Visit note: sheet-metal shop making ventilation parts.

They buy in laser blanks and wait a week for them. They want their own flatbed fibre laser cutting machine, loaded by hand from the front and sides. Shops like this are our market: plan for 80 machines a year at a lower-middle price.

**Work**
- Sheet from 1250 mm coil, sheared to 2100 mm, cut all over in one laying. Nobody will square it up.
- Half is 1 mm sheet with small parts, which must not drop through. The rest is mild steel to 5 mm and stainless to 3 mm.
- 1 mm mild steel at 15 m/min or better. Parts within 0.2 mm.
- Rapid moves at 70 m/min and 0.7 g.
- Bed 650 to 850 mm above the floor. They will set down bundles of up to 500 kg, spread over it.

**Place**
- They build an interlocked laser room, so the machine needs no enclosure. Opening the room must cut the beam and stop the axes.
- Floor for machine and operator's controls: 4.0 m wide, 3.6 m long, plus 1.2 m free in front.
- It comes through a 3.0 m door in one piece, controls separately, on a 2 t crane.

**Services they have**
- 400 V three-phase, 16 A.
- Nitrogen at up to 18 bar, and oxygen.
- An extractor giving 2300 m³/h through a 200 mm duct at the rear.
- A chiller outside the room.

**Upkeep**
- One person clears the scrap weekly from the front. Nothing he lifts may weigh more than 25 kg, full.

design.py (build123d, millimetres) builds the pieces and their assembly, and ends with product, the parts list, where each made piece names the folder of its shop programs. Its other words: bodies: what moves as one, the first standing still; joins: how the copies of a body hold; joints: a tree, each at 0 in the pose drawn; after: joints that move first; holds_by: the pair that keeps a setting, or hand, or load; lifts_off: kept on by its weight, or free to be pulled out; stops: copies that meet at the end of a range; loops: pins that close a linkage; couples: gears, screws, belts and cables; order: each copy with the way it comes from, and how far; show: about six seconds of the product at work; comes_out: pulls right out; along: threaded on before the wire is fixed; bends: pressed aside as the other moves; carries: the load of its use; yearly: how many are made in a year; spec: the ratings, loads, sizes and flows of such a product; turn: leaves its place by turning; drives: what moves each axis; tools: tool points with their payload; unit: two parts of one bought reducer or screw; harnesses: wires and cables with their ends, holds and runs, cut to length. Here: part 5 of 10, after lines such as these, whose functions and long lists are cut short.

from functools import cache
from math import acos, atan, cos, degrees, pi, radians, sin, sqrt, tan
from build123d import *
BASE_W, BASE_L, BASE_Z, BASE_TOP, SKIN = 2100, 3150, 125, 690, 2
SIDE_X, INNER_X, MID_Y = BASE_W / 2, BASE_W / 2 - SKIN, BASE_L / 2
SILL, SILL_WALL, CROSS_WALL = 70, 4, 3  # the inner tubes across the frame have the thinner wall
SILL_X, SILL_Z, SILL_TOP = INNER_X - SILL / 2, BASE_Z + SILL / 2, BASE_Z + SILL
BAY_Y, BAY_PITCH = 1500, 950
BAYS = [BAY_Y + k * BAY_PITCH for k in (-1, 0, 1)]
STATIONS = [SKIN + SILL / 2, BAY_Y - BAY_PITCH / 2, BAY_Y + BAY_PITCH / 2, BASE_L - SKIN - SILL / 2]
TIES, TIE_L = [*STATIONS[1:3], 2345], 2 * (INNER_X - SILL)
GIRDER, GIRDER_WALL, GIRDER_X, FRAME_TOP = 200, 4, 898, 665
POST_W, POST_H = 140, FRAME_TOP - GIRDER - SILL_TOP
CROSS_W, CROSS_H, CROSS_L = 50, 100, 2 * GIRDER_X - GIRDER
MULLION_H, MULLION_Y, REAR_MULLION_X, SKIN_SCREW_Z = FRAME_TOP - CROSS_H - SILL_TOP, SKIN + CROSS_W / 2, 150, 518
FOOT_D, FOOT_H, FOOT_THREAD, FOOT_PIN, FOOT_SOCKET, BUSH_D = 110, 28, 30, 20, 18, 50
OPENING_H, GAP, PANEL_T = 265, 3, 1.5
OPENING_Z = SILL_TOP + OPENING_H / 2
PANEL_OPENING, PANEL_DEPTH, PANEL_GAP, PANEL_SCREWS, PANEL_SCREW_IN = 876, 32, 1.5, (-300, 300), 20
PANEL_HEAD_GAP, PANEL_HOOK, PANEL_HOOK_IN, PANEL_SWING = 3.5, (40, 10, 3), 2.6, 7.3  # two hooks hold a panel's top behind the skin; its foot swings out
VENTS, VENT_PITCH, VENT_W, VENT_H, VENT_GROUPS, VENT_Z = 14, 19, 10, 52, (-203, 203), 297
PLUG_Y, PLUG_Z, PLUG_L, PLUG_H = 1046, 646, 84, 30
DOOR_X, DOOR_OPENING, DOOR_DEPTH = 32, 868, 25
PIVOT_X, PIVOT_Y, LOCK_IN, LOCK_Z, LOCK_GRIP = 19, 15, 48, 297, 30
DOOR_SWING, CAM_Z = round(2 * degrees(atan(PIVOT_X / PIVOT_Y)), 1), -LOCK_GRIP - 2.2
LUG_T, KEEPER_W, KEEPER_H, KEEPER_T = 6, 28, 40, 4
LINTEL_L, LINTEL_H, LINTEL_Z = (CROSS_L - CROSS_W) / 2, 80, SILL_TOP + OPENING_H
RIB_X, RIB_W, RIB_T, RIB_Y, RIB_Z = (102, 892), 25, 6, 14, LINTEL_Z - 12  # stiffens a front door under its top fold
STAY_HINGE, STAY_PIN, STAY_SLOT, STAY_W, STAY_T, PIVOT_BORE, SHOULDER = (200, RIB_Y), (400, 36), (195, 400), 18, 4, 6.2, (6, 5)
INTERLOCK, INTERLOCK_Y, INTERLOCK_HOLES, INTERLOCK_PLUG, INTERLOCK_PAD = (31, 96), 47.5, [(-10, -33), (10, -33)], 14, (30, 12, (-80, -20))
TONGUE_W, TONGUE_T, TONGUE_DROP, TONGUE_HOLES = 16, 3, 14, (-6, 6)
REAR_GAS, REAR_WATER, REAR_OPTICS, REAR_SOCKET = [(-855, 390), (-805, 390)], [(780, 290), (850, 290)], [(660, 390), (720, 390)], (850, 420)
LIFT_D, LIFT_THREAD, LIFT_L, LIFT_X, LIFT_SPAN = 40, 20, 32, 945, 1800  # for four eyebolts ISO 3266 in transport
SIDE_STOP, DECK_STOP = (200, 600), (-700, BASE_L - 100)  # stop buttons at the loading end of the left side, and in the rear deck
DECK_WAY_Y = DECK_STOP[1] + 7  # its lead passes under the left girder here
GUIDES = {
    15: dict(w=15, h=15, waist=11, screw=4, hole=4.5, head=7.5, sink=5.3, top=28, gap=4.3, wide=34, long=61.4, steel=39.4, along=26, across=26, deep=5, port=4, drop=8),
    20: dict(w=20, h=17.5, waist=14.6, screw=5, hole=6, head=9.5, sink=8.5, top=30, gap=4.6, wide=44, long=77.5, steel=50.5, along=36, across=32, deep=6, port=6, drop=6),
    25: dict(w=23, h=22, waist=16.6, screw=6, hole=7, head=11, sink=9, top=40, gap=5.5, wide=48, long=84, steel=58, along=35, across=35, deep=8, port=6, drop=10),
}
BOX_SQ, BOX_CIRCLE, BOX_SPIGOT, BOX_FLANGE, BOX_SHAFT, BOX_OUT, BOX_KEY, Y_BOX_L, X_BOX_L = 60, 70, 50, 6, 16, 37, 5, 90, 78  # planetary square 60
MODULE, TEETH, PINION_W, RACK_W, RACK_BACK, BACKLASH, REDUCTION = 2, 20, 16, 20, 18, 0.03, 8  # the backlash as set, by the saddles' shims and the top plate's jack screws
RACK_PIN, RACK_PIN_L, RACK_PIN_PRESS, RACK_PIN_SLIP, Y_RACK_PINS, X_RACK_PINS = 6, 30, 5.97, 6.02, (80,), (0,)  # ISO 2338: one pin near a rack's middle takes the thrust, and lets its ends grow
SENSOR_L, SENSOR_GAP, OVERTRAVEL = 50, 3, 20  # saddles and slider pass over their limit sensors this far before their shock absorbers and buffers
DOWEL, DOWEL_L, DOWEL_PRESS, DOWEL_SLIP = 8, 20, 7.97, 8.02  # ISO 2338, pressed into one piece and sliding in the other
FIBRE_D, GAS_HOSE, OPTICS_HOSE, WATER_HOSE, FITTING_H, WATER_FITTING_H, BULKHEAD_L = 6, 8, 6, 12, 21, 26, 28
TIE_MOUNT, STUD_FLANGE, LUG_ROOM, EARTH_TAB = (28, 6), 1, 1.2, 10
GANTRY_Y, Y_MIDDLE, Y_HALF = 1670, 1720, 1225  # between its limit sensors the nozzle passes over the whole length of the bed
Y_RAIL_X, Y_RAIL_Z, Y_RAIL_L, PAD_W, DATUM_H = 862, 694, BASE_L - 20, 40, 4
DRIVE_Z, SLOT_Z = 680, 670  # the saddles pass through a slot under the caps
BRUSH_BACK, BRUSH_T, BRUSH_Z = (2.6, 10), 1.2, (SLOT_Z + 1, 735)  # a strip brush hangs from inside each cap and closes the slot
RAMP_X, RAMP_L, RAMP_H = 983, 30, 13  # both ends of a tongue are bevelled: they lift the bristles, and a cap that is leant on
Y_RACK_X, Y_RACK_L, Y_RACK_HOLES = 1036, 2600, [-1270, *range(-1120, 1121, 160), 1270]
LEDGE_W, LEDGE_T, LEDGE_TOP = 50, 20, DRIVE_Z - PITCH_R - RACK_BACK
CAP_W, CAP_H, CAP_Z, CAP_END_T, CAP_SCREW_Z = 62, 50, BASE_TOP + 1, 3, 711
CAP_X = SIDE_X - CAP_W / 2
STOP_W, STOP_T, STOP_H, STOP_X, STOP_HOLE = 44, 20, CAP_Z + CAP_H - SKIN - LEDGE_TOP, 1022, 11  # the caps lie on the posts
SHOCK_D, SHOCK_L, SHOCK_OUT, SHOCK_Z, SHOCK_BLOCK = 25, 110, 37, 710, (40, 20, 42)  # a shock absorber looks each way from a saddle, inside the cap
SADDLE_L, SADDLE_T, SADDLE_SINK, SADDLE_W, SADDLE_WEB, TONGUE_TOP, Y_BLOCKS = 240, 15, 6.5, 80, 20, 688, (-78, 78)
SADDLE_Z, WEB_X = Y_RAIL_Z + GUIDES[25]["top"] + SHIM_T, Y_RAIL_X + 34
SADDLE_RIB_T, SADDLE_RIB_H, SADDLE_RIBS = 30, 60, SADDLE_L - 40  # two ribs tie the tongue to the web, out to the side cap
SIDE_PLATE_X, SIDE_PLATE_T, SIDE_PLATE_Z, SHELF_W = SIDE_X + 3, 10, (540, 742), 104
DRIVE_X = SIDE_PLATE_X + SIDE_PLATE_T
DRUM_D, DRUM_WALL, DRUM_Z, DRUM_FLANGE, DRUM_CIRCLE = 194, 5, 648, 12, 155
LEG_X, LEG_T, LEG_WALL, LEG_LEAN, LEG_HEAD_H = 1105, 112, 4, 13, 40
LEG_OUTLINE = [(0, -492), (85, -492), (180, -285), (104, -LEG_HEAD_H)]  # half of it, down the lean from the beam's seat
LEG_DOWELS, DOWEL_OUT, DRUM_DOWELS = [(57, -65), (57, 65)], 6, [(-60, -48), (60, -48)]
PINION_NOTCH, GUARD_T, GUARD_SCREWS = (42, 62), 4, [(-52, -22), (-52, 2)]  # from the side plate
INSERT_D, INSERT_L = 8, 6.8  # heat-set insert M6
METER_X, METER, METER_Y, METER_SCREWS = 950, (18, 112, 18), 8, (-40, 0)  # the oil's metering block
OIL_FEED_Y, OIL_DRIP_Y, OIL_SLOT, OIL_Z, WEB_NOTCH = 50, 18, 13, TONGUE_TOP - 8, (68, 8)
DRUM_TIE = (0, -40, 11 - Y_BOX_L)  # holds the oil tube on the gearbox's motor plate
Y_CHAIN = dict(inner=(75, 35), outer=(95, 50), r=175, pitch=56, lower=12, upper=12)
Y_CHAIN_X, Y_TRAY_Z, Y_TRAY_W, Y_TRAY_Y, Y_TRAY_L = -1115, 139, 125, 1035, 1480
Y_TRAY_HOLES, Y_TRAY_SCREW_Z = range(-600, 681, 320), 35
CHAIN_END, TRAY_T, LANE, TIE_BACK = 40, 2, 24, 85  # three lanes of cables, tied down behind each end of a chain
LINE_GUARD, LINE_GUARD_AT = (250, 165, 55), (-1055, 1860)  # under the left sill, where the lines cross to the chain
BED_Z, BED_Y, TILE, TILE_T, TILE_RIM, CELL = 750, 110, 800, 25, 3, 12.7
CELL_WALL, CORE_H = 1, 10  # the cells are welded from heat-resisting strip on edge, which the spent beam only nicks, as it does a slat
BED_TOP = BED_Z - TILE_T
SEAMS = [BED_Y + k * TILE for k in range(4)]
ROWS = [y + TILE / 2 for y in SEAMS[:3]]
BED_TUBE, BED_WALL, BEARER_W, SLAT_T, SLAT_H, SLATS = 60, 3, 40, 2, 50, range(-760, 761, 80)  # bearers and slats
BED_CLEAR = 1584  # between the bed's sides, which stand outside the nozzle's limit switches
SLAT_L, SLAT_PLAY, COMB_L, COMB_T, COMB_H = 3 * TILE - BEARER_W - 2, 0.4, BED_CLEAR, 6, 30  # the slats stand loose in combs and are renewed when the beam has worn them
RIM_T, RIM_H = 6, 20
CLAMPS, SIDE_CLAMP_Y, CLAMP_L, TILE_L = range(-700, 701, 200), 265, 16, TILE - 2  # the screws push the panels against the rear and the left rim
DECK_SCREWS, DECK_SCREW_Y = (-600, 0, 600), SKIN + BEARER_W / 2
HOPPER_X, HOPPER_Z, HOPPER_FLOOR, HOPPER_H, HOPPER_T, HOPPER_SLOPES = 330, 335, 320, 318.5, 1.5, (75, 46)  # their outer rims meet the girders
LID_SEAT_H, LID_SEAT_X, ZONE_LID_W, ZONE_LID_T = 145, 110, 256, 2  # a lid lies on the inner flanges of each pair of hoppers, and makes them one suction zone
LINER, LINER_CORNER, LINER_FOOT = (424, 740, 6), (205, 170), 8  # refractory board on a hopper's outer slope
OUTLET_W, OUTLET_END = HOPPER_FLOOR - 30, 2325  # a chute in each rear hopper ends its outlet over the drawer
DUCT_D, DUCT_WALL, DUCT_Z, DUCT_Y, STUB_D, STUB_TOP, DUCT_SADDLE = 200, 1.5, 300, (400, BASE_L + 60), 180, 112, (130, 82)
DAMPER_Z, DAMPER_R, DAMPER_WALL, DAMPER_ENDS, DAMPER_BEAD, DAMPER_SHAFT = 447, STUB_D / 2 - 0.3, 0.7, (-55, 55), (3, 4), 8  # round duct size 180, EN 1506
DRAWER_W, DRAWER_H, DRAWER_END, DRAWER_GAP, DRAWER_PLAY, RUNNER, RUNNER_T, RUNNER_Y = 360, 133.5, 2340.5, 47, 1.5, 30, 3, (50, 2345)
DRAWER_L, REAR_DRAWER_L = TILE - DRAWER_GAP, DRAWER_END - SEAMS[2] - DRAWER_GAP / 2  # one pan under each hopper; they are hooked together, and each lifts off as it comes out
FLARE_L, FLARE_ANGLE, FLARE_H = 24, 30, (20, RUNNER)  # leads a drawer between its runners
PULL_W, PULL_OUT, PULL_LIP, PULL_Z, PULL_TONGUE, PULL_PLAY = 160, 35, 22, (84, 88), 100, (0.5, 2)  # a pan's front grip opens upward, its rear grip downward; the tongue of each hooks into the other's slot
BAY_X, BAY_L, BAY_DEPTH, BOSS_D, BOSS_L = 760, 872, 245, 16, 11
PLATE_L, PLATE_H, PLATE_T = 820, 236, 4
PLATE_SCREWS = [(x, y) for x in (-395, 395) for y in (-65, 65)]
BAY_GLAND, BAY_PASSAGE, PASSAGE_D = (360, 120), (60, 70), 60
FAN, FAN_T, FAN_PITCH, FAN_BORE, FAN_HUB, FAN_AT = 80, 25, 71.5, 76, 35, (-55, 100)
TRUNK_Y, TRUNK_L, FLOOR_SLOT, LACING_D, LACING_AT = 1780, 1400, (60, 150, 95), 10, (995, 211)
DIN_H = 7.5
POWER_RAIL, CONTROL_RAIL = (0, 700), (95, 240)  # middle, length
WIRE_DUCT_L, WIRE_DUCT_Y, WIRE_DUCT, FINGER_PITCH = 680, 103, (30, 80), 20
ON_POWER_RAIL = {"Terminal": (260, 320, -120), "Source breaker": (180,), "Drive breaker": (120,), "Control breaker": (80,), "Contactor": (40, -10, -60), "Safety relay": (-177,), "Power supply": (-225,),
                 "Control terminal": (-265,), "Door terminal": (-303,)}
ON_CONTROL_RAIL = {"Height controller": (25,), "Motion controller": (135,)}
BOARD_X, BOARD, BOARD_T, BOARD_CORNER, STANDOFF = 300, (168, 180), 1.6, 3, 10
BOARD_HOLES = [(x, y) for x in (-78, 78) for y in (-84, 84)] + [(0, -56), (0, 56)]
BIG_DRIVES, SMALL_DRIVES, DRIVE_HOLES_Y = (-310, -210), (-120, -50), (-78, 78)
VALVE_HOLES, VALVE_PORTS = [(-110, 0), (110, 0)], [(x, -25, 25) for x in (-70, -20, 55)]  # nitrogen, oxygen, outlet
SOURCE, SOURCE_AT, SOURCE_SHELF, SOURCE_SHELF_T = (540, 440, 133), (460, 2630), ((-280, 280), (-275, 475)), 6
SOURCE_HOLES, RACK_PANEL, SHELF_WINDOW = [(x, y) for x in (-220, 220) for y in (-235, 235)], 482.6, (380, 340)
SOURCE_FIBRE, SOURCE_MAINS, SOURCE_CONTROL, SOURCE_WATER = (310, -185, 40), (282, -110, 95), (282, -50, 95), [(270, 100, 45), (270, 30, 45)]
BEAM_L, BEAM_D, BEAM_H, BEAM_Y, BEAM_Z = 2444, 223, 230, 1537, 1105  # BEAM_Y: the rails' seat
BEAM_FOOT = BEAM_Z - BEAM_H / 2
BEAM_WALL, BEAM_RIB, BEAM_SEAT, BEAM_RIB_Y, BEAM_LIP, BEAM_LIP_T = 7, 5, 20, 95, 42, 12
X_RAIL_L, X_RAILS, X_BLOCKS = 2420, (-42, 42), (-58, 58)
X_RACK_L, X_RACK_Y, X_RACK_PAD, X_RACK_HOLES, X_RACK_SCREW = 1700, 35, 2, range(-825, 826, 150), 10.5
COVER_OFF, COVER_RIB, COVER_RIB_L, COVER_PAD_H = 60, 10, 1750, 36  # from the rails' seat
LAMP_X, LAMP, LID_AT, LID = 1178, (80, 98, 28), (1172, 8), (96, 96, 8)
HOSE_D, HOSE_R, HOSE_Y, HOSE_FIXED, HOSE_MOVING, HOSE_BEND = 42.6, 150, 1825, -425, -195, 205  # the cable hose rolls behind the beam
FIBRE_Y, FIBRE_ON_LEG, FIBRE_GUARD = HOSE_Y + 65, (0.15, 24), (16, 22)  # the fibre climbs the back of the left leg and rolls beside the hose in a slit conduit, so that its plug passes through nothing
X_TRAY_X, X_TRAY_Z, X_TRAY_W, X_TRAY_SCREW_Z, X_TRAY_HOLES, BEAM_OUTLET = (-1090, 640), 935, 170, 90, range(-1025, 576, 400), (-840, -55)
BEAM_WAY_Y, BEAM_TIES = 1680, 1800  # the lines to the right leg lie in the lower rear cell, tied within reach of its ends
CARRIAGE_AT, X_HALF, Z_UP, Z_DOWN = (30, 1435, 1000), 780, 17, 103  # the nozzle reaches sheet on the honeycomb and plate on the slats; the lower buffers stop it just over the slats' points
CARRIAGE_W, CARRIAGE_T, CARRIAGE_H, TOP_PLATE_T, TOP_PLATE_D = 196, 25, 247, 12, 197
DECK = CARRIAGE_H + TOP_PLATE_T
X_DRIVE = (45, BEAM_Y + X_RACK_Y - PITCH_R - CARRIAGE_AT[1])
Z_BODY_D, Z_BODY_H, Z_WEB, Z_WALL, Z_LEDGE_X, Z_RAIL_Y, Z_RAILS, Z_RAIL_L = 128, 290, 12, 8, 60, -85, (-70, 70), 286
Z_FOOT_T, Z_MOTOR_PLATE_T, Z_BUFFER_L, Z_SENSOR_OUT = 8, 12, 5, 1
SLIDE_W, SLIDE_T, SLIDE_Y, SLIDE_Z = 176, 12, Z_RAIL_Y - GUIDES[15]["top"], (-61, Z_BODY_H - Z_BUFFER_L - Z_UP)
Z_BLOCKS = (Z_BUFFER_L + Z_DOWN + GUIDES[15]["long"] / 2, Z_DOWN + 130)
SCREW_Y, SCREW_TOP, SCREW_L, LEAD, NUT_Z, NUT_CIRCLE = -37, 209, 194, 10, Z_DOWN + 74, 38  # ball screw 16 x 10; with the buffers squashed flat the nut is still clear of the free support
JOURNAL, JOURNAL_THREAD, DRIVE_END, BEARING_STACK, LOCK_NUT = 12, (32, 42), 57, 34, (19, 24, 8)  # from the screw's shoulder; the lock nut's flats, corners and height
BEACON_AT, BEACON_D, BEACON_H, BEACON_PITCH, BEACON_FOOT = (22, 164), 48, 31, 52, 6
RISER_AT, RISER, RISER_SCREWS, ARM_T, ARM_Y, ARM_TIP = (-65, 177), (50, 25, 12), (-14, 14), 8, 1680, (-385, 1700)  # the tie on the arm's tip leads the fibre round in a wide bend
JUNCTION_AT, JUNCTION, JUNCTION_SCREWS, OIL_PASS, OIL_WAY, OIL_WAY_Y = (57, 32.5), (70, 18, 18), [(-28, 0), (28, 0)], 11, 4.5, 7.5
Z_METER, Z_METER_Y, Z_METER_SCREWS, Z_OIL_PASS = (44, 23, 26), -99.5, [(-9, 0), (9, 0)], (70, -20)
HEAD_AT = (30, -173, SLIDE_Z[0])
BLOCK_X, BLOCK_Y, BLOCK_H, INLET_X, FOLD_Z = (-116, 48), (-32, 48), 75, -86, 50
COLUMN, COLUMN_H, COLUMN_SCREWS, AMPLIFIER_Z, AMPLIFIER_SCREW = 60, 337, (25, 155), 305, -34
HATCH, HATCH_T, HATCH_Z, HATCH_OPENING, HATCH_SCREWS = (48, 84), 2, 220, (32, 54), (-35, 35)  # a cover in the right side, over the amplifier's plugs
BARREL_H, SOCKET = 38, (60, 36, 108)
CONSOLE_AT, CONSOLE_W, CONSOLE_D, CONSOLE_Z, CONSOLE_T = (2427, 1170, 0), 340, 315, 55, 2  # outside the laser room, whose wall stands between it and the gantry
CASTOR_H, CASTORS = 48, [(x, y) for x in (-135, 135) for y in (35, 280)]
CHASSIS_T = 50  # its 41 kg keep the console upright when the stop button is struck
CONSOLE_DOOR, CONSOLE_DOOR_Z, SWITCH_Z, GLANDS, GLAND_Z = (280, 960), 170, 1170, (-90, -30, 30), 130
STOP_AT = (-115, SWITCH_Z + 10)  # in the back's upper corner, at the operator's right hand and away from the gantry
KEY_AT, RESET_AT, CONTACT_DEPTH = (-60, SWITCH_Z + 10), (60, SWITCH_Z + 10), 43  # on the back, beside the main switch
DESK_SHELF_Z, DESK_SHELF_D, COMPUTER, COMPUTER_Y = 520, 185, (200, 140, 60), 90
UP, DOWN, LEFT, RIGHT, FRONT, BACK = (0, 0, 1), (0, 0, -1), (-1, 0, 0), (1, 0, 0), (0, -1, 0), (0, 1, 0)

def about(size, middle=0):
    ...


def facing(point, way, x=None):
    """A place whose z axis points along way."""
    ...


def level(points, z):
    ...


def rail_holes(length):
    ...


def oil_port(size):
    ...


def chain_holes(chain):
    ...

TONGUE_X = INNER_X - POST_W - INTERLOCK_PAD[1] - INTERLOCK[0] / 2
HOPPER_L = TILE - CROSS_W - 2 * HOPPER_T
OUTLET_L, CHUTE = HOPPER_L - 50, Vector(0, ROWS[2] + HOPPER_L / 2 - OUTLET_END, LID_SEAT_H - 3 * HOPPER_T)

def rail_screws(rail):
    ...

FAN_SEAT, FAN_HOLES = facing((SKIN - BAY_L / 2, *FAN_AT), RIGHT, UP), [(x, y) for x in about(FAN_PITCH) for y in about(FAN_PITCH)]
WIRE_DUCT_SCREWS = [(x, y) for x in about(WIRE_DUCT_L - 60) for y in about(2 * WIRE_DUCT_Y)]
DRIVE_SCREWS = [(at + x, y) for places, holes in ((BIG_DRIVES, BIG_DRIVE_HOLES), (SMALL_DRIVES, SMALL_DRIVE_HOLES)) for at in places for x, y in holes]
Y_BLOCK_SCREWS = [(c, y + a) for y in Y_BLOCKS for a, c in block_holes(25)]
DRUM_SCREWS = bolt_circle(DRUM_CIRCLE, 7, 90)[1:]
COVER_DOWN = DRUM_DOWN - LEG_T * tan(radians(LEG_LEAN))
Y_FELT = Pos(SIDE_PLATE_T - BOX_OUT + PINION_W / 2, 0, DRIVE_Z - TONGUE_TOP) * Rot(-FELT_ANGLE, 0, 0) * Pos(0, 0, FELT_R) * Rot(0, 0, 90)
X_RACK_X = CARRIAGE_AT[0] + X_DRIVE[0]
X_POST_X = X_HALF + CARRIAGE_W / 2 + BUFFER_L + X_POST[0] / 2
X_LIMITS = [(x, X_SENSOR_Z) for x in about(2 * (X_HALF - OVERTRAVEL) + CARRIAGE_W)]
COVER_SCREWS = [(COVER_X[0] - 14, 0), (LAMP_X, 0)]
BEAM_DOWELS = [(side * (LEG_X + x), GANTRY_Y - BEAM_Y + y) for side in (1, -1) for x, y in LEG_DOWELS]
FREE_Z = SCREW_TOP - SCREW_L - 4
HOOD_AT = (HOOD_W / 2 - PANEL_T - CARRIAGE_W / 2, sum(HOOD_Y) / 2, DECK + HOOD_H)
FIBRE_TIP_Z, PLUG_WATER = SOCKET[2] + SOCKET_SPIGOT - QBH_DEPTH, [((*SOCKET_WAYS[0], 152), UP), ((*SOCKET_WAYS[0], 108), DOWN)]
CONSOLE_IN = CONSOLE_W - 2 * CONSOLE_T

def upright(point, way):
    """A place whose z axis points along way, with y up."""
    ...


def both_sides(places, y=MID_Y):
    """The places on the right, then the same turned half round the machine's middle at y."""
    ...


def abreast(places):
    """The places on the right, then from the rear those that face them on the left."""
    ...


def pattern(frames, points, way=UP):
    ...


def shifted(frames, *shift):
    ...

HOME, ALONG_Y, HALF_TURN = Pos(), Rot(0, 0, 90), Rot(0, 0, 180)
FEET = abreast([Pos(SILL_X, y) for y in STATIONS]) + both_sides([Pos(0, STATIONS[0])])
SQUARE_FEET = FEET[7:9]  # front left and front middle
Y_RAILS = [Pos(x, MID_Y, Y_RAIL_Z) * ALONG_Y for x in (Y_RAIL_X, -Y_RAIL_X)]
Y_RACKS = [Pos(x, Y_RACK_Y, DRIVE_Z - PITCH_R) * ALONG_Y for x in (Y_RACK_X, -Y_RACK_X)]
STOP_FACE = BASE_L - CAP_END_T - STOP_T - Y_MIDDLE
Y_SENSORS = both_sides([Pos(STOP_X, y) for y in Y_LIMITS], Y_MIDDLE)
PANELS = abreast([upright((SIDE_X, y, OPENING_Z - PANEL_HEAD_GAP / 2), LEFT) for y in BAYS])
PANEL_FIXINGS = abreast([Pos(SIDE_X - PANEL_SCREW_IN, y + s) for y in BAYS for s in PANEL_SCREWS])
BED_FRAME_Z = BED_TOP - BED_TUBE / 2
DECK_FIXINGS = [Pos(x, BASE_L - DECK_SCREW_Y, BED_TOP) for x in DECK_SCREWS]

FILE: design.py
TILES = [Pos((i + 0.5) * TILE_L - TILE, SEAMS[-1] - (2.5 - j) * TILE_L, BED_TOP) for i in range(2) for j in range(3)]
DRAWERS = [Pos(x, 0, SILL_TOP + RUNNER_T) for x in (HOPPER_X, -HOPPER_X)]
PAN_ENDS = [*[about(DRAWER_L, y) for y in ROWS[:2]], (DRAWER_END - REAR_DRAWER_L, DRAWER_END)]
PANS, REAR_PANS = [[d * Pos(0, sum(ends) / 2) for d in DRAWERS for ends in pans] for pans in (PAN_ENDS[:2], PAN_ENDS[2:])]
HOPPERS = both_sides([Pos(HOPPER_X, y, HOPPER_Z) for y in ROWS], ROWS[1])
HOPPER_ENDS = [hopper * upright((0, y, 0), FRONT) for hopper in HOPPERS for y in about(HOPPER_L + HOPPER_T)]
DAMPERS, ZONE_LIDS = [[Pos(0, y, z) for y in ROWS] for z in (DAMPER_Z, HOPPER_Z + LID_SEAT_H + HOPPER_T)]
CHUTE_FACE = Vector(RIGHT).cross(CHUTE).normalized()
FLARE_AT = (DRAWER_W / 2 + DRAWER_PLAY + RUNNER_T / 2 * cos(radians(FLARE_ANGLE)), RUNNER_Y[0] - RUNNER_T / 2 * sin(radians(FLARE_ANGLE)))
DUCT = facing((0, DUCT_Y[0], DUCT_Z), BACK, UP)
BAY_BOXES = [upright((side * BAY_X, y, SILL_TOP + POST_H / 2), (side, 0, 0)) for side, y in ((1, BAYS[0]), (1, BAYS[1]), (-1, BAYS[2]))]
BAY_FLOORS = [box * facing((0, (SKIN - POST_H) / 2, 0), FRONT, RIGHT) for box in BAY_BOXES]
POWER, DRIVES, GAS = PLATES = shifted(BAY_BOXES, 0, 0, SKIN + BOSS_L + PLATE_T)
LASER = Pos(*SOURCE_AT, SILL_TOP + SOURCE_SHELF_T)
GAS_PORTS, WATER_PORTS, OPTICS_PORTS, ROOM_SOCKET = [pattern([HOME], [(x, BASE_L, z) for x, z in ports], BACK) for ports in (REAR_GAS, REAR_WATER, REAR_OPTICS, [REAR_SOCKET])]
PASSAGES = pattern(BAY_BOXES, [(x, *BAY_PASSAGE) for x in about(BAY_L - SKIN)], RIGHT)
FANS, BOARD_SEAT = [box * FAN_SEAT for box in BAY_BOXES[:2]], DRIVES * Pos(BOARD_X, 0, STANDOFF)
BAY_FLOOR_Z, BAY_ROOF_Z, GIRDER_FOOT = SILL_TOP + SKIN, SILL_TOP + POST_H - SKIN, FRAME_TOP - GIRDER
BAY_STUDS = [Pos(930, 780, BAY_FLOOR_Z), Pos(930, 1880, BAY_FLOOR_Z)]
STRAP_YS, STRAP_Z = [y + 390 for y in BAYS[:2]], 400  # the earth straps of the covers over the mains
Y_CHAIN_END = Pos(Y_CHAIN_X, GANTRY_Y, Y_TRAY_Z) * Rot(0, 0, -90)
BASE_STOPS = [upright((-SIDE_X, *SIDE_STOP), LEFT), Pos(*DECK_STOP, BED_TOP + SKIN)]

SADDLES = both_sides([Pos(0, GANTRY_Y)], GANTRY_Y)
LEGS = [s * Pos(LEG_X, 0, BEAM_FOOT) * Rot(0, -LEG_LEAN, 0) * upright((0, 0, 0), RIGHT) for s in SADDLES]
Y_BLOCK_SEATS = [s * Pos(Y_RAIL_X, y, Y_RAIL_Z) * Rot(0, 0, turned) for s in SADDLES for y, turned in zip(Y_BLOCKS, (90, -90))]
METERS, GUARDS = [shifted(SADDLES, x, 0, TONGUE_TOP) for x in (METER_X, SIDE_PLATE_X)]
SHOCKS = [s * Pos(STOP_X, 0) * Rot(0, 0, a) for s in SADDLES for a in (180, 0)]
GANTRY_STUD = LEGS[1] * Pos(-140, -290, LEG_WALL)
LEG_COVERS = shifted(LEGS, 0, COVER_DOWN, LEG_T)
DRUMS = [s * upright((DRIVE_X, 0, DRUM_Z), RIGHT) for s in SADDLES]
Y_BOXES = [s * facing((DRIVE_X, 0, DRIVE_Z), LEFT, DOWN) for s in SADDLES]
Y_MOTORS = [b * Pos(0, 0, -Y_BOX_L) * Rot(0, 0, 90) for b in Y_BOXES]
BEAM = Pos(0, BEAM_Y, BEAM_Z)
BEAM_BACK, COVER = BEAM_Y + BEAM_D, BEAM * Pos(0, -COVER_OFF - PANEL_T)
X_RAIL_SEATS = [BEAM * upright((0, 0, z), FRONT) for z in X_RAILS]
X_POSTS, X_SENSORS = [BEAM * Pos(x, 0) for x in about(2 * X_POST_X)], [BEAM * upright((x, 0, z), FRONT) for x, z in X_LIMITS]
X_RACK = BEAM * upright((X_RACK_X, X_RACK_Y, BEAM_H / 2 + X_RACK_PAD + RACK_W / 2), FRONT)
COVER_LUGS = [BEAM * upright((x, 0, z), FRONT) for x, z in COVER_SCREWS]
LAMP_SEAT = COVER * upright((LAMP_X, 0, 0), FRONT)

CARRIAGE = Pos(CARRIAGE_AT)
ARM_Z = CARRIAGE_AT[2] + CARRIAGE_H - RISER[2]
ARM = Pos(*CARRIAGE_AT[:2], ARM_Z) * Pos(RISER_AT)
HOSE_CLAMPS, FIBRE_CLAMPS = [[Pos(HOSE_FIXED, y, X_TRAY_Z), Pos(HOSE_MOVING, y, ARM_Z)] for y in (HOSE_Y, FIBRE_Y)]
SLIDER = BEAM * Pos(CARRIAGE_AT[0], -GUIDES[20]["top"])
X_BOX = CARRIAGE * facing((*X_DRIVE, DECK), DOWN, BACK)
X_BLOCK_SEATS = [seat * Pos(CARRIAGE_AT[0] + x, 0) * Rot(0, 0, 180 * (x > 0)) for seat in X_RAIL_SEATS for x in X_BLOCKS]
Z_BLOCK_SEATS = [CARRIAGE * facing((x, Z_RAIL_Y, z), FRONT, way) for x in Z_RAILS for z, way in zip(Z_BLOCKS, (UP, DOWN))]
X_MOTOR = X_BOX * Pos(0, 0, -X_BOX_L) * Rot(0, 0, -90)
SCREW = CARRIAGE * Pos(0, SCREW_Y)
FIXED_END, FREE_END = [SCREW * facing((0, 0, z), DOWN, RIGHT) for z in (SCREW_TOP, FREE_Z)]
COUPLING = SCREW * Pos(0, 0, SCREW_TOP + JOURNAL_THREAD[1] + 1) * Rot(0, 0, -90)
Z_SENSOR = CARRIAGE * facing((0, SLIDE_Y - SLIDE_T / 2, Z_BODY_H - Z_SENSOR_OUT), DOWN, RIGHT)
Z_MOTOR = SCREW * facing((0, 0, Z_BODY_H + Z_MOTOR_PLATE_T), DOWN, LEFT)
HOOD = CARRIAGE * facing(HOOD_AT, DOWN, BACK)
BEACON_SEAT = CARRIAGE * Pos(*BEACON_AT, HOOD_AT[2])
DRIP_PORTS = pattern(GUARDS, [(0.5 - PINION_NOTCH[0], OIL_DRIP_Y, OIL_Z - TONGUE_TOP)], LEFT)
X_GUARD_SEAT, JUNCTION_SEAT = CARRIAGE * Pos(*X_DRIVE, CARRIAGE_H), CARRIAGE * Pos(*JUNCTION_AT, DECK)
X_METER_SEAT, Z_METER_SEAT = SLIDER * upright((0, 0, 0), BACK), CARRIAGE * Pos(0, Z_METER_Y, NUT_Z)
HEAD = CARRIAGE * Pos(HEAD_AT)
INLET = HEAD * Pos(INLET_X, 0, BLOCK_H)
BARREL = INLET * ALONG_Y  # tight on its shoulder; the focus screw looks to the left
FIBRE_TIP = INLET * Pos(0, 0, BARREL_H + FIBRE_TIP_Z)
MIRRORS = [HEAD * facing((INLET_X, 0, FOLD_Z), LEFT, UP), HEAD * facing((0, 0, FOLD_Z), RIGHT, DOWN)]
HATCH_SEAT = HEAD * upright((COLUMN / 2, 0, BLOCK_H + HATCH_Z), RIGHT)
AMPLIFIER = HEAD * upright((0, 3 - COLUMN / 2, BLOCK_H + AMPLIFIER_Z), FRONT)

CONSOLE = Pos(CONSOLE_AT)
CASTOR_SEATS = [CONSOLE * Pos(x, y, CASTOR_H) * Rot(0, 0, -90) for x, y in CASTORS]
STOP_SEAT, KEY_SEAT, RESET_SEAT = [CONSOLE * upright((-x, CONSOLE_D, z), BACK) for x, z in (STOP_AT, KEY_AT, RESET_AT)]
CONSOLE_STUD = CONSOLE * Pos(-60, 200, CASTOR_H + CHASSIS_T)
STOP_SEATS = [STOP_SEAT, *BASE_STOPS]
COMPUTER_SEAT = CONSOLE * Pos(0, COMPUTER_Y, DESK_SHELF_Z)
SWITCH_SEAT = CONSOLE * upright((0, CONSOLE_D, SWITCH_Z), BACK)
GLAND_SEATS = pattern([CONSOLE], [(-x, CONSOLE_D, GLAND_Z) for x in GLANDS], BACK) + [floor * Pos(side * BAY_GLAND[0], BAY_GLAND[1], SKIN / 2) for floor, side in zip(BAY_FLOORS, (1, -1))]
CONSOLE_LOCK_Z = CONSOLE_DOOR_Z + CONSOLE_DOOR[1] / 2
LOCKS = [facing((s * (DOOR_X + DOOR_OPENING - LOCK_IN), 0, LOCK_Z), FRONT, (s, 0, 0)) for s in (1, -1)] + [CONSOLE * upright((LOCK_IN - CONSOLE_DOOR[0] / 2, CONSOLE_D, CONSOLE_LOCK_Z), BACK)]
LOW_PIVOTS = [Pos(s * (DOOR_X + PIVOT_X), PIVOT_Y, SILL_TOP) for s in (1, -1)] + [CONSOLE * Pos(CONSOLE_DOOR[0] / 2 - PIVOT_X, CONSOLE_D - PIVOT_Y, CONSOLE_DOOR_Z) * HALF_TURN]
HIGH_PIVOTS = [p * Pos(0, 0, high) for p, high in zip(LOW_PIVOTS, (OPENING_H, OPENING_H, CONSOLE_DOOR[1]))]
DOOR_RIBS = both_sides([Pos(0, RIB_Y, RIB_Z)], RIB_Y)
STAY_HINGES, STAY_PINS, TONGUES = [[Pos(s * x, y, RIB_Z) for s in (1, -1)] for x, y in (STAY_HINGE, STAY_PIN, (TONGUE_X, RIB_Y))]
STAYS = [facing(hinge.position - (0, 0, SHOULDER[1]), UP, pin.position - hinge.position) for hinge, pin in zip(STAY_HINGES, STAY_PINS)]
INTERLOCKS = [upright((s * (TONGUE_X + INTERLOCK[0] / 2), INTERLOCK_Y, RIB_Z - TONGUE_T / 2 + TONGUE_DROP), (-s, 0, 0)) for s in (1, -1)]
GIRDER_TIES = (430, 760, 1090, 1400, 1730, 2050, 2370, 2690, 3010)

# Rows of tie mounts, each mount with the piece that it sits on
BASE_TIES = {
    "riser": [("Power plate-1", POWER * Pos(375, 0) * ALONG_Y)],
    "roof": [("Bay roof-2", facing((985, y, BAY_ROOF_Z), DOWN, BACK)) for y in (1130, 1225, 1325, 1405, 1550)],
    "floor": [("Drive bay floor-1", facing((880, y, BAY_FLOOR_Z), UP, BACK)) for y in (1260, 1450, 1640)],
    "height": [("Drive bay floor-1", facing((925, 1635, BAY_FLOOR_Z), UP, BACK))],
    "source": [("Bay roof-2", facing((830, y, BAY_ROOF_Z), DOWN, BACK)) for y in (1220, 1500, 1780)] + [("Girder-1", facing((830, y, GIRDER_FOOT), DOWN, BACK)) for y in (2090, 2210, 2330)],
    "field": [("Girder-1", facing((900, y, GIRDER_FOOT), DOWN, BACK)) for y in (2090, 2400, 2830)],
    "optics": [("Girder-1", facing((830, y, GIRDER_FOOT), DOWN, FRONT)) for y in (2750, 2560)],
    "rear": [("Floor tie-3", facing((905, TIES[2], SILL_TOP), UP, FRONT)), ("Floor tie-2", facing((860, TIES[1], BASE_Z), DOWN, FRONT))],
    "post": [("Post-6", facing((-940, STATIONS[2] - SILL / 2, 330), FRONT, UP))],
    "valves": [("Gas plate-1", GAS * Pos(270, 70))],
    "gas": [("Bay floor-2", facing((-860, 2270, BAY_FLOOR_Z), UP, FRONT)), ("Floor tie-2", facing((-890, TIES[1], BASE_Z), DOWN, FRONT))],
    "sill": [("Chain sill-1", facing((-SILL_X, 1900, BASE_Z), DOWN, RIGHT))],
    "fibre": [("Floor tie-3", facing((945, TIES[2], SILL_TOP), UP, FRONT)), *[("Floor tie-2", facing((x, TIES[1] + SILL / 2, SILL_Z), BACK, LEFT)) for x in (620, 240, -140, -520)],
              ("Chain sill-1", facing((-SILL_X, 1928, BASE_Z), DOWN, RIGHT))],
    "dampers": [("Floor tie-3", facing((x, TIES[2] - SILL / 2, SILL_Z), FRONT, LEFT)) for x in (640, 240)],
    "lintel": [(f"Lintel-{1 + (x < 0)}", facing((x, SKIN + CROSS_W, LINTEL_Z + 25), BACK, RIGHT)) for x in range(-700, 701, 280)],
    "corner": [("Post-8", facing((-960, STATIONS[0] + SILL / 2, 430), BACK, RIGHT))],
    "side stop": [("Girder-2", facing((-GIRDER_X - GIRDER / 2, 260, GIRDER_FOOT + 30), LEFT, BACK))],
    "deck": [("Girder-2", facing((GIRDER / 2 - GIRDER_X, DECK_WAY_Y, 530), RIGHT, DOWN))],
    **{name: [(girder, facing((s * (GIRDER_X + GIRDER / 2), y, GIRDER_FOOT + 30), (s, 0, 0), BACK)) for y in GIRDER_TIES] for name, girder, s in (("right", "Girder-1", 1), ("left", "Girder-2", -1))},
    **{name: [("Console right-1" if s > 0 else "Console left-1", CONSOLE * facing((s * CONSOLE_IN / 2, y, z), (-s, 0, 0), UP)) for z in heights]
       for name, s, y, heights in (("mains", 1, 260, (280, 660, 1040)), ("site", 1, 210, (280, 680, 1080)), ("desk", -1, 220, (280, 470, 840, 1130)), ("screen", 1, 150, (700, 840)))},
}
LEG_BACK = Edge.make_line(*[(-x, y, FIBRE_ON_LEG[1]) for x, y in LEG_OUTLINE[2:]])
GANTRY_TIES = {
    "leg": [("Inner cheek-2", LEGS[1] * Pos(x, y, LEG_WALL) * Rot(0, 0, a)) for x, y, a in ((-90, -250, 90), (-20, -120, 60))],
    "right leg": [("Inner cheek-1", LEGS[0] * Pos(0, -120, LEG_WALL) * ALONG_Y)],
    "leg oil": [(f"Inner cheek-{k}", leg * Pos(55, -235, LEG_WALL) * ALONG_Y) for k, leg in enumerate(LEGS, 1)],
    "drum oil": [(f"Y gearbox case-{k}", box * facing(DRUM_TIE, FRONT, UP)) for k, box in enumerate(Y_BOXES, 1)],
    "cell": [("Beam-1", Pos(x, BEAM_WAY_Y, BEAM_FOOT + BEAM_WALL)) for x in about(BEAM_TIES)],
    "lamp": [("Beam-1", BEAM * facing((1060, 0, 0), FRONT, RIGHT))],
    "tray": [("X tray-1", Pos(-570, HOSE_Y, X_TRAY_Z))],
    "fibre leg": [("Leg rim-4", LEGS[1] * facing(LEG_BACK @ FIBRE_ON_LEG[0], Vector(UP).cross(LEG_BACK % 0), LEG_BACK % 0))],
    "fibre rise": [("X tray-1", Pos(-780, FIBRE_Y, X_TRAY_Z))],
}
CARRIAGE_TIES = {
    "hood": [("X gearbox case-1", facing(X_BOX.position + (-BOX_SQ / 2, 0, X_BOX_L - 11), LEFT, (0, -1, 0.5)))],
    "home": [("Z motor plate-1", CARRIAGE * Pos(-50, -35, Z_BODY_H + Z_MOTOR_PLATE_T) * ALONG_Y)],
    "z oil": [("Z body-1", CARRIAGE * facing((Z_OIL_PASS[0], -Z_WEB, 205), FRONT, UP))],
}
TIE_ROWS = BASE_TIES | GANTRY_TIES | CARRIAGE_TIES


def tie_places(*rows):
    return [at for row in rows for _, at in TIE_ROWS[row]]


def tie_pieces(rows):
    """The fibre, lines that hang, and the heavy bundle in the left leg and on the X tray are tied to welded saddles; the others to adhesive mounts."""
    welded = lambda row, at: row in ("leg", "tray") or row.startswith("fibre") or at.z_axis.direction.Z < -0.9
    return {name: [at for row in rows for at in tie_places(row) if welded(row, at) == kind] for name, kind in (("Tie mount", False), ("Tie saddle", True))}


def on_rail(plate, units):
    return {name: [plate * Pos(x, 0, DIN_H) for x in xs] for name, xs in units.items()}


def banjo_seat(block, size, way):
    """On a guide block's oil port, the mouth looking along way."""
    return facing((block * Pos(oil_port(size))).position, block.x_axis.direction, way)


FRAME = {
    "Side sill": [Pos(SILL_X, MID_Y, SILL_Z) * ALONG_Y],
    "Chain sill": [Pos(-SILL_X, MID_Y, SILL_Z) * HALF_TURN * ALONG_Y],
    "End sill": both_sides([Pos(0, STATIONS[0], SILL_Z)]),
    "Floor tie": [Pos(0, y, SILL_Z) for y in TIES],
    "Foot bush": shifted(FEET, 0, 0, BASE_Z),
    "Post": abreast([Pos(INNER_X - POST_W / 2, y, SILL_TOP + POST_H / 2) * Rot(0, -90, 0) for y in STATIONS]),
    "Mullion": [Pos(x, y, SILL_TOP + MULLION_H / 2) * Rot(0, -90, 0) for x, y in ((0, MULLION_Y), (REAR_MULLION_X, BASE_L - MULLION_Y), (-REAR_MULLION_X, BASE_L - MULLION_Y))],
    "Girder": both_sides([Pos(GIRDER_X, MID_Y, FRAME_TOP - GIRDER / 2) * ALONG_Y]),
    "Lintel": [Pos(x, MULLION_Y, LINTEL_Z + LINTEL_H / 2) for x in about(LINTEL_L + CROSS_W)[::-1]],
    "Stay boss": STAY_PINS,
    "Interlock pad": INTERLOCKS,
    "Lifting boss": both_sides([Pos(LIFT_X, y, FRAME_TOP - GIRDER) for y in about(LIFT_SPAN, MID_Y)]),
    "Small boss": pattern(LOW_PIVOTS[:2] + DECK_FIXINGS, [(0, 0, 0)], DOWN) + HIGH_PIVOTS[:2],
    "Tray boss": [facing((-INNER_X, Y_TRAY_Y + y, Y_TRAY_Z + Y_TRAY_SCREW_Z), RIGHT) for y in Y_TRAY_HOLES],
    "Skin boss": [facing((0, SKIN, SKIN_SCREW_Z), BACK)],
    "Cross member": [Pos(0, y, FRAME_TOP - CROSS_H / 2) for y in (MULLION_Y, *SEAMS, BASE_L - MULLION_Y)],
    "Rail pad": Y_RAILS,
    "Rack ledge": [Pos(INNER_X - LEDGE_W / 2, MID_Y, LEDGE_TOP), Pos(LEDGE_W / 2 - INNER_X, MID_Y, LEDGE_TOP - LEDGE_T) * Rot(0, 180, 0)],
    "Stop post": [Pos(x, Y_MIDDLE - STOP_FACE - STOP_T / 2, LEDGE_TOP) for x in (STOP_X, -STOP_X)] + both_sides([Pos(STOP_X, y, LEDGE_TOP) for y in about(BASE_L - 2 * CAP_END_T - STOP_T, MID_Y)]),
    "Runner": [d * Rot(0, 0, a) * Pos(-DRAWER_W / 2 - RUNNER_T - DRAWER_PLAY, sum(RUNNER_Y) / 2 * cos(radians(a)), -RUNNER_T) for d in DRAWERS for a in (0, 180)],
    "Keeper": [Pos(s * (INNER_X - POST_W - KEEPER_W / 2), DOOR_DEPTH + KEEPER_T / 2, LOCK_Z) for s in (1, -1)] + shifted(DRAWERS, 0, DRAWER_END + KEEPER_T / 2, KEEPER_H / 2 - RUNNER_T),
    "Source shelf": [LASER],
    "Duct saddle": [upright((0, y, DUCT_Z), FRONT) for y in TIES[:2]],
    "Fume duct": [DUCT],
    "Duct cap": [DUCT],
    "Hopper": HOPPERS[:2] + HOPPERS[3:],
    "Source hopper": HOPPERS[2:3],
    "Hopper end": HOPPER_ENDS[:5] + HOPPER_ENDS[6:],
    "Source hopper end": HOPPER_ENDS[5:6],
    "Hopper chute": [facing(Vector(s * HOPPER_X, OUTLET_END, HOPPER_Z + HOPPER_T) + CHUTE_FACE * HOPPER_T / 2, CHUTE_FACE * s, (s, 0, 0)) for s in (1, -1)],
    "Drawer roof": [Pos(s * HOPPER_X, 0, HOPPER_Z) for s in (1, -1)],
    "Runner flare": [Pos(x + s * FLARE_AT[0], FLARE_AT[1], SILL_TOP) * Rot(0, 0, s * FLARE_ANGLE - 90) for x in (HOPPER_X, -HOPPER_X) for s in (-1, 1)],
    "Duct stub": [Pos(0, y, DUCT_Z) for y in ROWS],
    "Bay box": BAY_BOXES,
    "Bay roof": [box * facing((0, (POST_H - SKIN) / 2, 0), FRONT, RIGHT) for box in BAY_BOXES],
    "Bay floor": BAY_FLOORS[::2],
    "Drive bay floor": BAY_FLOORS[1:2],
    "Lacing bar": [facing((LACING_AT[0], BAY_Y, LACING_AT[1]), BACK)],
    "Cable trunk": [Pos(0, TRUNK_Y, SILL_Z)],
    "Plate boss": pattern(BAY_BOXES, level(PLATE_SCREWS, SKIN)),
    "Bed side": both_sides([Pos((BED_CLEAR + BEARER_W) / 2, MID_Y, BED_FRAME_Z) * ALONG_Y]),
    "Bed front": [Pos(0, SKIN + BEARER_W / 2, BED_FRAME_Z)],
    "Bed end": [Pos(0, BASE_L - DECK_SCREW_Y, BED_FRAME_Z) * HALF_TURN],
    "Cross bearer": [Pos(0, y, BED_FRAME_Z) for y in SEAMS[::3]],
    "Slat comb": [Pos(0, y, FRAME_TOP) for y in (*about(3 * TILE - BEARER_W - COMB_T, ROWS[1]), *SEAMS[1:3])],
    "Side rim": both_sides([Pos(TILE + RIM_T / 2, ROWS[1], BED_TOP)], ROWS[1]),
    "End rim": both_sides([Pos(0, BED_Y - RIM_T / 2, BED_TOP)], ROWS[1]),
    "Right skin": [upright((INNER_X, MID_Y, 0), RIGHT)],
    "Left skin": [upright((-INNER_X, MID_Y, 0), LEFT)],
    "Front skin": [upright((0, SKIN, 0), FRONT)],
    "Rear skin": [upright((0, BASE_L - SKIN, 0), BACK)],
    "Apron": [Pos(0, 0, BED_TOP)],
    "Pivot lug": HIGH_PIVOTS[2:] + shifted(LOW_PIVOTS[2:], 0, 0, -LUG_T),
    "Earth stud": BAY_STUDS,
    "Earth tab": [Pos(975, y + 20, BAY_FLOOR_Z) for y in STRAP_YS],
}
BASE = {
    "Foot disc": [foot for foot in FEET if foot not in SQUARE_FEET],
    "Foot plate": SQUARE_FEET,
    "Foot stem": shifted(FEET, 0, 0, FOOT_H),
    "Foot nut": pattern(FEET, [(0, 0, BASE_Z)], DOWN),
    "Y rail": Y_RAILS,
    "Y rail screw": pattern(Y_RAILS, [(x, 0, GUIDES[25]["h"] - GUIDES[25]["sink"]) for x in rail_holes(Y_RAIL_L)]),
    "Y rail strip": Y_RAILS,
    "Y rack": Y_RACKS,
    "Y rack screw": pattern(Y_RACKS, [(x, 0, -RACK_BACK - LEDGE_T) for x in Y_RACK_HOLES], DOWN),
    "Rack pin": pattern(Y_RACKS, [(x, 0, -RACK_BACK - LEDGE_T) for x in Y_RACK_PINS]),
    "Y sensor": shifted(Y_SENSORS, 0, 0, TONGUE_TOP - SADDLE_T - SENSOR_GAP),
    "Sensor nut": shifted(Y_SENSORS, 0, 0, LEDGE_TOP),
    "Slot brush": [Pos(s * (INNER_X - BRUSH_BACK[0] / 2), MID_Y) for s in (1, -1)],
    "Sight plug": [upright((SIDE_X, PLUG_Y, PLUG_Z), RIGHT)],
    "Side cap": both_sides([facing((CAP_X, MID_Y, CAP_Z + CAP_H), DOWN, BACK)]),
    "Cap end": both_sides([Pos(CAP_X, y, CAP_Z) for y in about(BASE_L - CAP_END_T, MID_Y)]),
    "Spatter strip": both_sides([Pos(SIDE_X - CAP_W - PANEL_T / 2, MID_Y, CAP_Z)]),
    "Cap screw": both_sides([facing((STOP_X - STOP_HOLE, y, CAP_SCREW_Z), way) for y, way in ((0, FRONT), (BASE_L, BACK))]),
    "Skin screw": [facing((0, 0, SKIN_SCREW_Z), FRONT)],
    "Side panel": PANELS,
    "Panel hook": [p * Pos(x, (OPENING_H - PANEL_HEAD_GAP) / 2, PANEL_HOOK_IN) for p in PANELS for x in PANEL_SCREWS],
    "Filter mat": [p * Pos(x, VENT_Z - OPENING_Z, PANEL_T) for p in PANELS for x in VENT_GROUPS],
    "Earth tab": [facing((SIDE_X - PANEL_T, y, STRAP_Z), LEFT) for y in STRAP_YS],
    "Panel nut": shifted(PANEL_FIXINGS, 0, 0, SILL_TOP + PANEL_T),
    "Panel screw": pattern(PANEL_FIXINGS, [(0, 0, BASE_Z)], DOWN),
    "Rear deck": [Pos(0, BASE_L, BED_TOP)],
    "Deck screw": shifted(DECK_FIXINGS, 0, 0, SKIN),
    "Hopper liner": [hopper * Pos(HOPPER_FLOOR / 2, 0) * Rot(0, -HOPPER_SLOPES[1], 0) * Pos(LINER_FOOT, 0, HOPPER_T) for hopper in HOPPERS],
    "Damper case": DAMPERS,
    "Damper blade": DAMPERS,
    "Zone lid": ZONE_LIDS,
    "Spark hood": shifted(ZONE_LIDS, 0, 0, ZONE_LID_T),
    "Slag cap": [Pos(0, y, FRAME_TOP + COMB_H) for y in SEAMS[1:3]],
    "Slat": [Pos(x, ROWS[1], BED_TOP) for x in SLATS],
    "Honeycomb": shifted(TILES, 0, 0, TILE_T - CORE_H),
    "Honeycomb rim": TILES,
    "Clamp screw": [facing((x, SEAMS[-1] - 3 * TILE_L - CLAMP_L, BED_TOP + RIM_H / 2), FRONT) for x in CLAMPS] + [facing((2 * TILE_L - TILE + CLAMP_L, SIDE_CLAMP_Y, BED_TOP + RIM_H / 2), RIGHT)],
    "Y tray": [Pos(-SIDE_X, Y_TRAY_Y, Y_TRAY_Z)],
    "Tray screw": [facing((-SIDE_X - TRAY_T, Y_TRAY_Y + y, Y_TRAY_Z + Y_TRAY_SCREW_Z), LEFT) for y in Y_TRAY_HOLES],
    "Y chain": [Y_CHAIN_END],
    "Y chain screw": pattern([Y_CHAIN_END], level(chain_holes(Y_CHAIN), Y_CHAIN["outer"][1])),
    "Tray nut": pattern([Y_CHAIN_END], level(chain_holes(Y_CHAIN), -TRAY_T), DOWN),
    "Gas port": GAS_PORTS,
    "Optics port": OPTICS_PORTS,
    "Gas port nut": pattern(GAS_PORTS + OPTICS_PORTS, [(0, 0, -SKIN)], DOWN),
    "Water port": WATER_PORTS,
    "Water port nut": pattern(WATER_PORTS, [(0, 0, -SKIN)], DOWN),
    "Gas fitting": pattern(GAS_PORTS, [(0, 0, -BULKHEAD_L)], DOWN) + pattern([GAS], VALVE_PORTS, FRONT),
    "Optics fitting": pattern(OPTICS_PORTS, [(0, 0, -BULKHEAD_L)], DOWN),
    "Water fitting": pattern(WATER_PORTS, [(0, 0, -BULKHEAD_L)], DOWN) + pattern([LASER], SOURCE_WATER, RIGHT),
    "Room socket": ROOM_SOCKET,
    "Socket nut": pattern(ROOM_SOCKET, [(0, 0, -SKIN)], DOWN),
    "Line guard": [Pos(*LINE_GUARD_AT, BASE_Z - LINE_GUARD[2])],
    **tie_pieces(BASE_TIES),
}
DOORS = {
    "Right door": [upright((DOOR_X + DOOR_OPENING / 2, 0, OPENING_Z), BACK)],
    "Left door": [upright((-DOOR_X - DOOR_OPENING / 2, 0, OPENING_Z), BACK)],
    "Console door": [CONSOLE * upright((0, CONSOLE_D, CONSOLE_LOCK_Z), FRONT)],
    "Pivot washer": LOW_PIVOTS + shifted(HIGH_PIVOTS, 0, 0, -GAP),
    "Pivot screw": LOW_PIVOTS + pattern(HIGH_PIVOTS, [(0, 0, 0)], DOWN),
    "Door rib": DOOR_RIBS,
    "Door stay": STAYS,
    "Stay screw": pattern(STAY_HINGES + STAY_PINS, [(0, 0, 0)], DOWN),
    "Interlock switch": INTERLOCKS,
    "Interlock screw": pattern(INTERLOCKS, level(INTERLOCK_HOLES, INTERLOCK[0])),
    "Interlock tongue": TONGUES,
    "Tongue screw": pattern(TONGUES, [(0, y, -TONGUE_T) for y in TONGUE_HOLES], DOWN),
    "Lock barrel": LOCKS,
    "Lock nut": pattern(LOCKS, [(0, 0, -PANEL_T)], DOWN),
    "Lock plug": LOCKS,
    "Lock cam": LOCKS,
    "Cam screw": pattern(LOCKS, [(0, 0, CAM_Z)], DOWN),
    "Drawer": PANS,
    "Absorber": shifted(PANS, 0, 0, PANEL_T),
    "Rear drawer": REAR_PANS,
    "Rear absorber": shifted(REAR_PANS, 0, 0, PANEL_T),
    "Drawer pull": [d * Pos(0, y, z) * turned for d in DRAWERS for ends in PAN_ENDS for y, z, turned in zip(ends, PULL_Z, (Rot(0, 180, 0), HALF_TURN))],
}
ELECTRICS = {
    "Power plate": [POWER],
    "Drive plate": [DRIVES],
    "Gas plate": [GAS],
    "Plate screw": pattern(PLATES, level(PLATE_SCREWS, 0)) + pattern([LASER], level(SOURCE_HOLES, 3)),
    "Power rail": [POWER * Pos(POWER_RAIL[0], 0)],
    "Control rail": [DRIVES * Pos(CONTROL_RAIL[0], 0)],
    "Wire duct": [POWER * Pos(0, y) for y in about(2 * WIRE_DUCT_Y)],
    "Duct cover": [POWER * Pos(0, y) for y in about(2 * WIRE_DUCT_Y)],
    "End stop": [plate * Pos(*at, DIN_H) for plate, rail in ((POWER, POWER_RAIL), (DRIVES, CONTROL_RAIL)) for at in rail_screws(rail)],
    "Bay seal": shifted(BAY_BOXES, 0, 0, BAY_DEPTH),
    "Mounting screw": pattern([POWER], level(rail_screws(POWER_RAIL), 1) + level(WIRE_DUCT_SCREWS, 1.5)) + pattern([DRIVES], level(rail_screws(CONTROL_RAIL), 1)),
    **on_rail(POWER, ON_POWER_RAIL),
    "Y servo drive": [DRIVES * Pos(x, 0) for x in BIG_DRIVES],
    "XZ servo drive": [DRIVES * Pos(x, 0) for x in SMALL_DRIVES],
    **on_rail(DRIVES, ON_CONTROL_RAIL),
    "Interface board": [BOARD_SEAT],
    "Standoff": pattern([BOARD_SEAT], level(BOARD_HOLES, -STANDOFF)),
    "Board screw": pattern([BOARD_SEAT], level(BOARD_HOLES, BOARD_T)),
    "Fan frame": FANS,
    "Fan rotor": FANS,
    "Fan screw": pattern(FANS, level(FAN_HOLES, FAN_T)),
    "Fan nut": pattern(FANS, level(FAN_HOLES, -SKIN), DOWN),
    "Earth nut": shifted(BAY_STUDS, 0, 0, STUD_FLANGE + LUG_ROOM),
    "Passage plug": PASSAGES[:1],
    "Passage grommet": PASSAGES[3:],
    "Floor grommet": [BAY_FLOORS[2] * Pos(BAY_GLAND)],
    "Passage tube": [PASSAGES[1] * Pos(0, 0, -5)],
    "Gas valves": [GAS],
    "Unit screw": pattern([DRIVES], level(DRIVE_SCREWS, 3)) + pattern([GAS], level(VALVE_HOLES, 3)),
    "Laser source": [LASER],
    "Slot edging": [BAY_FLOORS[1] * Pos(TRUNK_Y - BAY_Y, FLOOR_SLOT[2])],
    "Slot seal": [Pos(BAY_X + FLOOR_SLOT[2], TRUNK_Y, BAY_FLOOR_Z - SKIN / 2)],
    "Passage seal": [facing(PASSAGES[3].position, BACK, RIGHT)],
    "Trunk bush": [facing((way[0] * TRUNK_L / 2, TRUNK_Y, SILL_Z), way) for way in (RIGHT, LEFT)],
    "Gland": GLAND_SEATS,
    "Gland nut": pattern(GLAND_SEATS, [(0, 0, -SKIN)], DOWN),
}
GANTRY = {
    "Y block": Y_BLOCK_SEATS,
    "Saddle shim": shifted(Y_BLOCK_SEATS, 0, 0, GUIDES[25]["top"]),
    "Saddle top": shifted(SADDLES, Y_RAIL_X, 0, SADDLE_Z),
    "Saddle web": shifted(SADDLES, WEB_X, 0, TONGUE_TOP),
    "Saddle tongue": shifted(SADDLES, WEB_X, 0, TONGUE_TOP),
    "Saddle rib": [s * Pos(WEB_X + SADDLE_WEB, y, TONGUE_TOP) for s in SADDLES for y in about(SADDLE_RIBS)],
    "Side plate": [s * upright((DRIVE_X, 0, DRIVE_Z), RIGHT) for s in SADDLES],
    "Saddle shelf": shifted(SADDLES, DRIVE_X, 0, SIDE_PLATE_Z[0]),

    "Shock block": shifted(SHOCKS, 0, SADDLE_L / 2 - RAMP_L - SHOCK_BLOCK[1] / 2, TONGUE_TOP),
    "Shock absorber": pattern(SHOCKS, [(0, STOP_FACE - Y_HALF - SHOCK_OUT, SHOCK_Z)], BACK),
    "Shock nut": pattern(SHOCKS, [(0, SADDLE_L / 2 - RAMP_L, SHOCK_Z)], BACK),
    "Saddle screw": pattern(shifted(SADDLES, Y_RAIL_X, 0, SADDLE_Z), level(Y_BLOCK_SCREWS, SADDLE_T - SADDLE_SINK)),
    "Earth stud": [GANTRY_STUD],
    "Earth nut": [GANTRY_STUD * Pos(0, 0, STUD_FLANGE + LUG_ROOM)],
    "Pinion guard": GUARDS,
    "Oil felt": [guard * Y_FELT for guard in GUARDS],
    "Guard screw": pattern(GUARDS, level(GUARD_SCREWS, GUARD_T)),
    "Guard insert": shifted(DRIP_PORTS, 0, 0, -INSERT_L),
    "Oil fitting": DRIP_PORTS,
    "Metering block": METERS,
    "Metering screw": pattern(METERS, [(0, y, METER[2]) for y in METER_SCREWS]),
    "Oil elbow": [block * facing(oil_port(25), RIGHT, way) for block, way in zip(Y_BLOCK_SEATS, 2 * (FRONT, BACK))],
    "Drum flange": DRUMS,
    "Drum": shifted(DRUMS, 0, 0, DRUM_FLANGE),
    "Inner cheek": LEGS,
    "Outer cheek": shifted(LEGS, 0, 0, LEG_T - LEG_WALL),
    "Leg rim": [leg * Pos(0, 0, LEG_T / 2) * Rot(0, a, 0) for leg in LEGS for a in (0, 180)],
    "Leg head": shifted(SADDLES, LEG_X, 0, BEAM_FOOT),
    "Drum screw": pattern(DRUMS, level(DRUM_SCREWS, DRUM_FLANGE)),
    "Dowel": pattern(DRUMS, level(DRUM_DOWELS, -SIDE_PLATE_T)) + pattern([BEAM], level(BEAM_DOWELS, DOWEL_OUT - DOWEL_L - BEAM_H / 2)),
    "Leg grommet": pattern(LEGS, [(0, LEG_OUTLINE[0][1] + LEG_WALL / 2, LEG_T / 2)], FRONT),
    **tie_pieces(GANTRY_TIES),
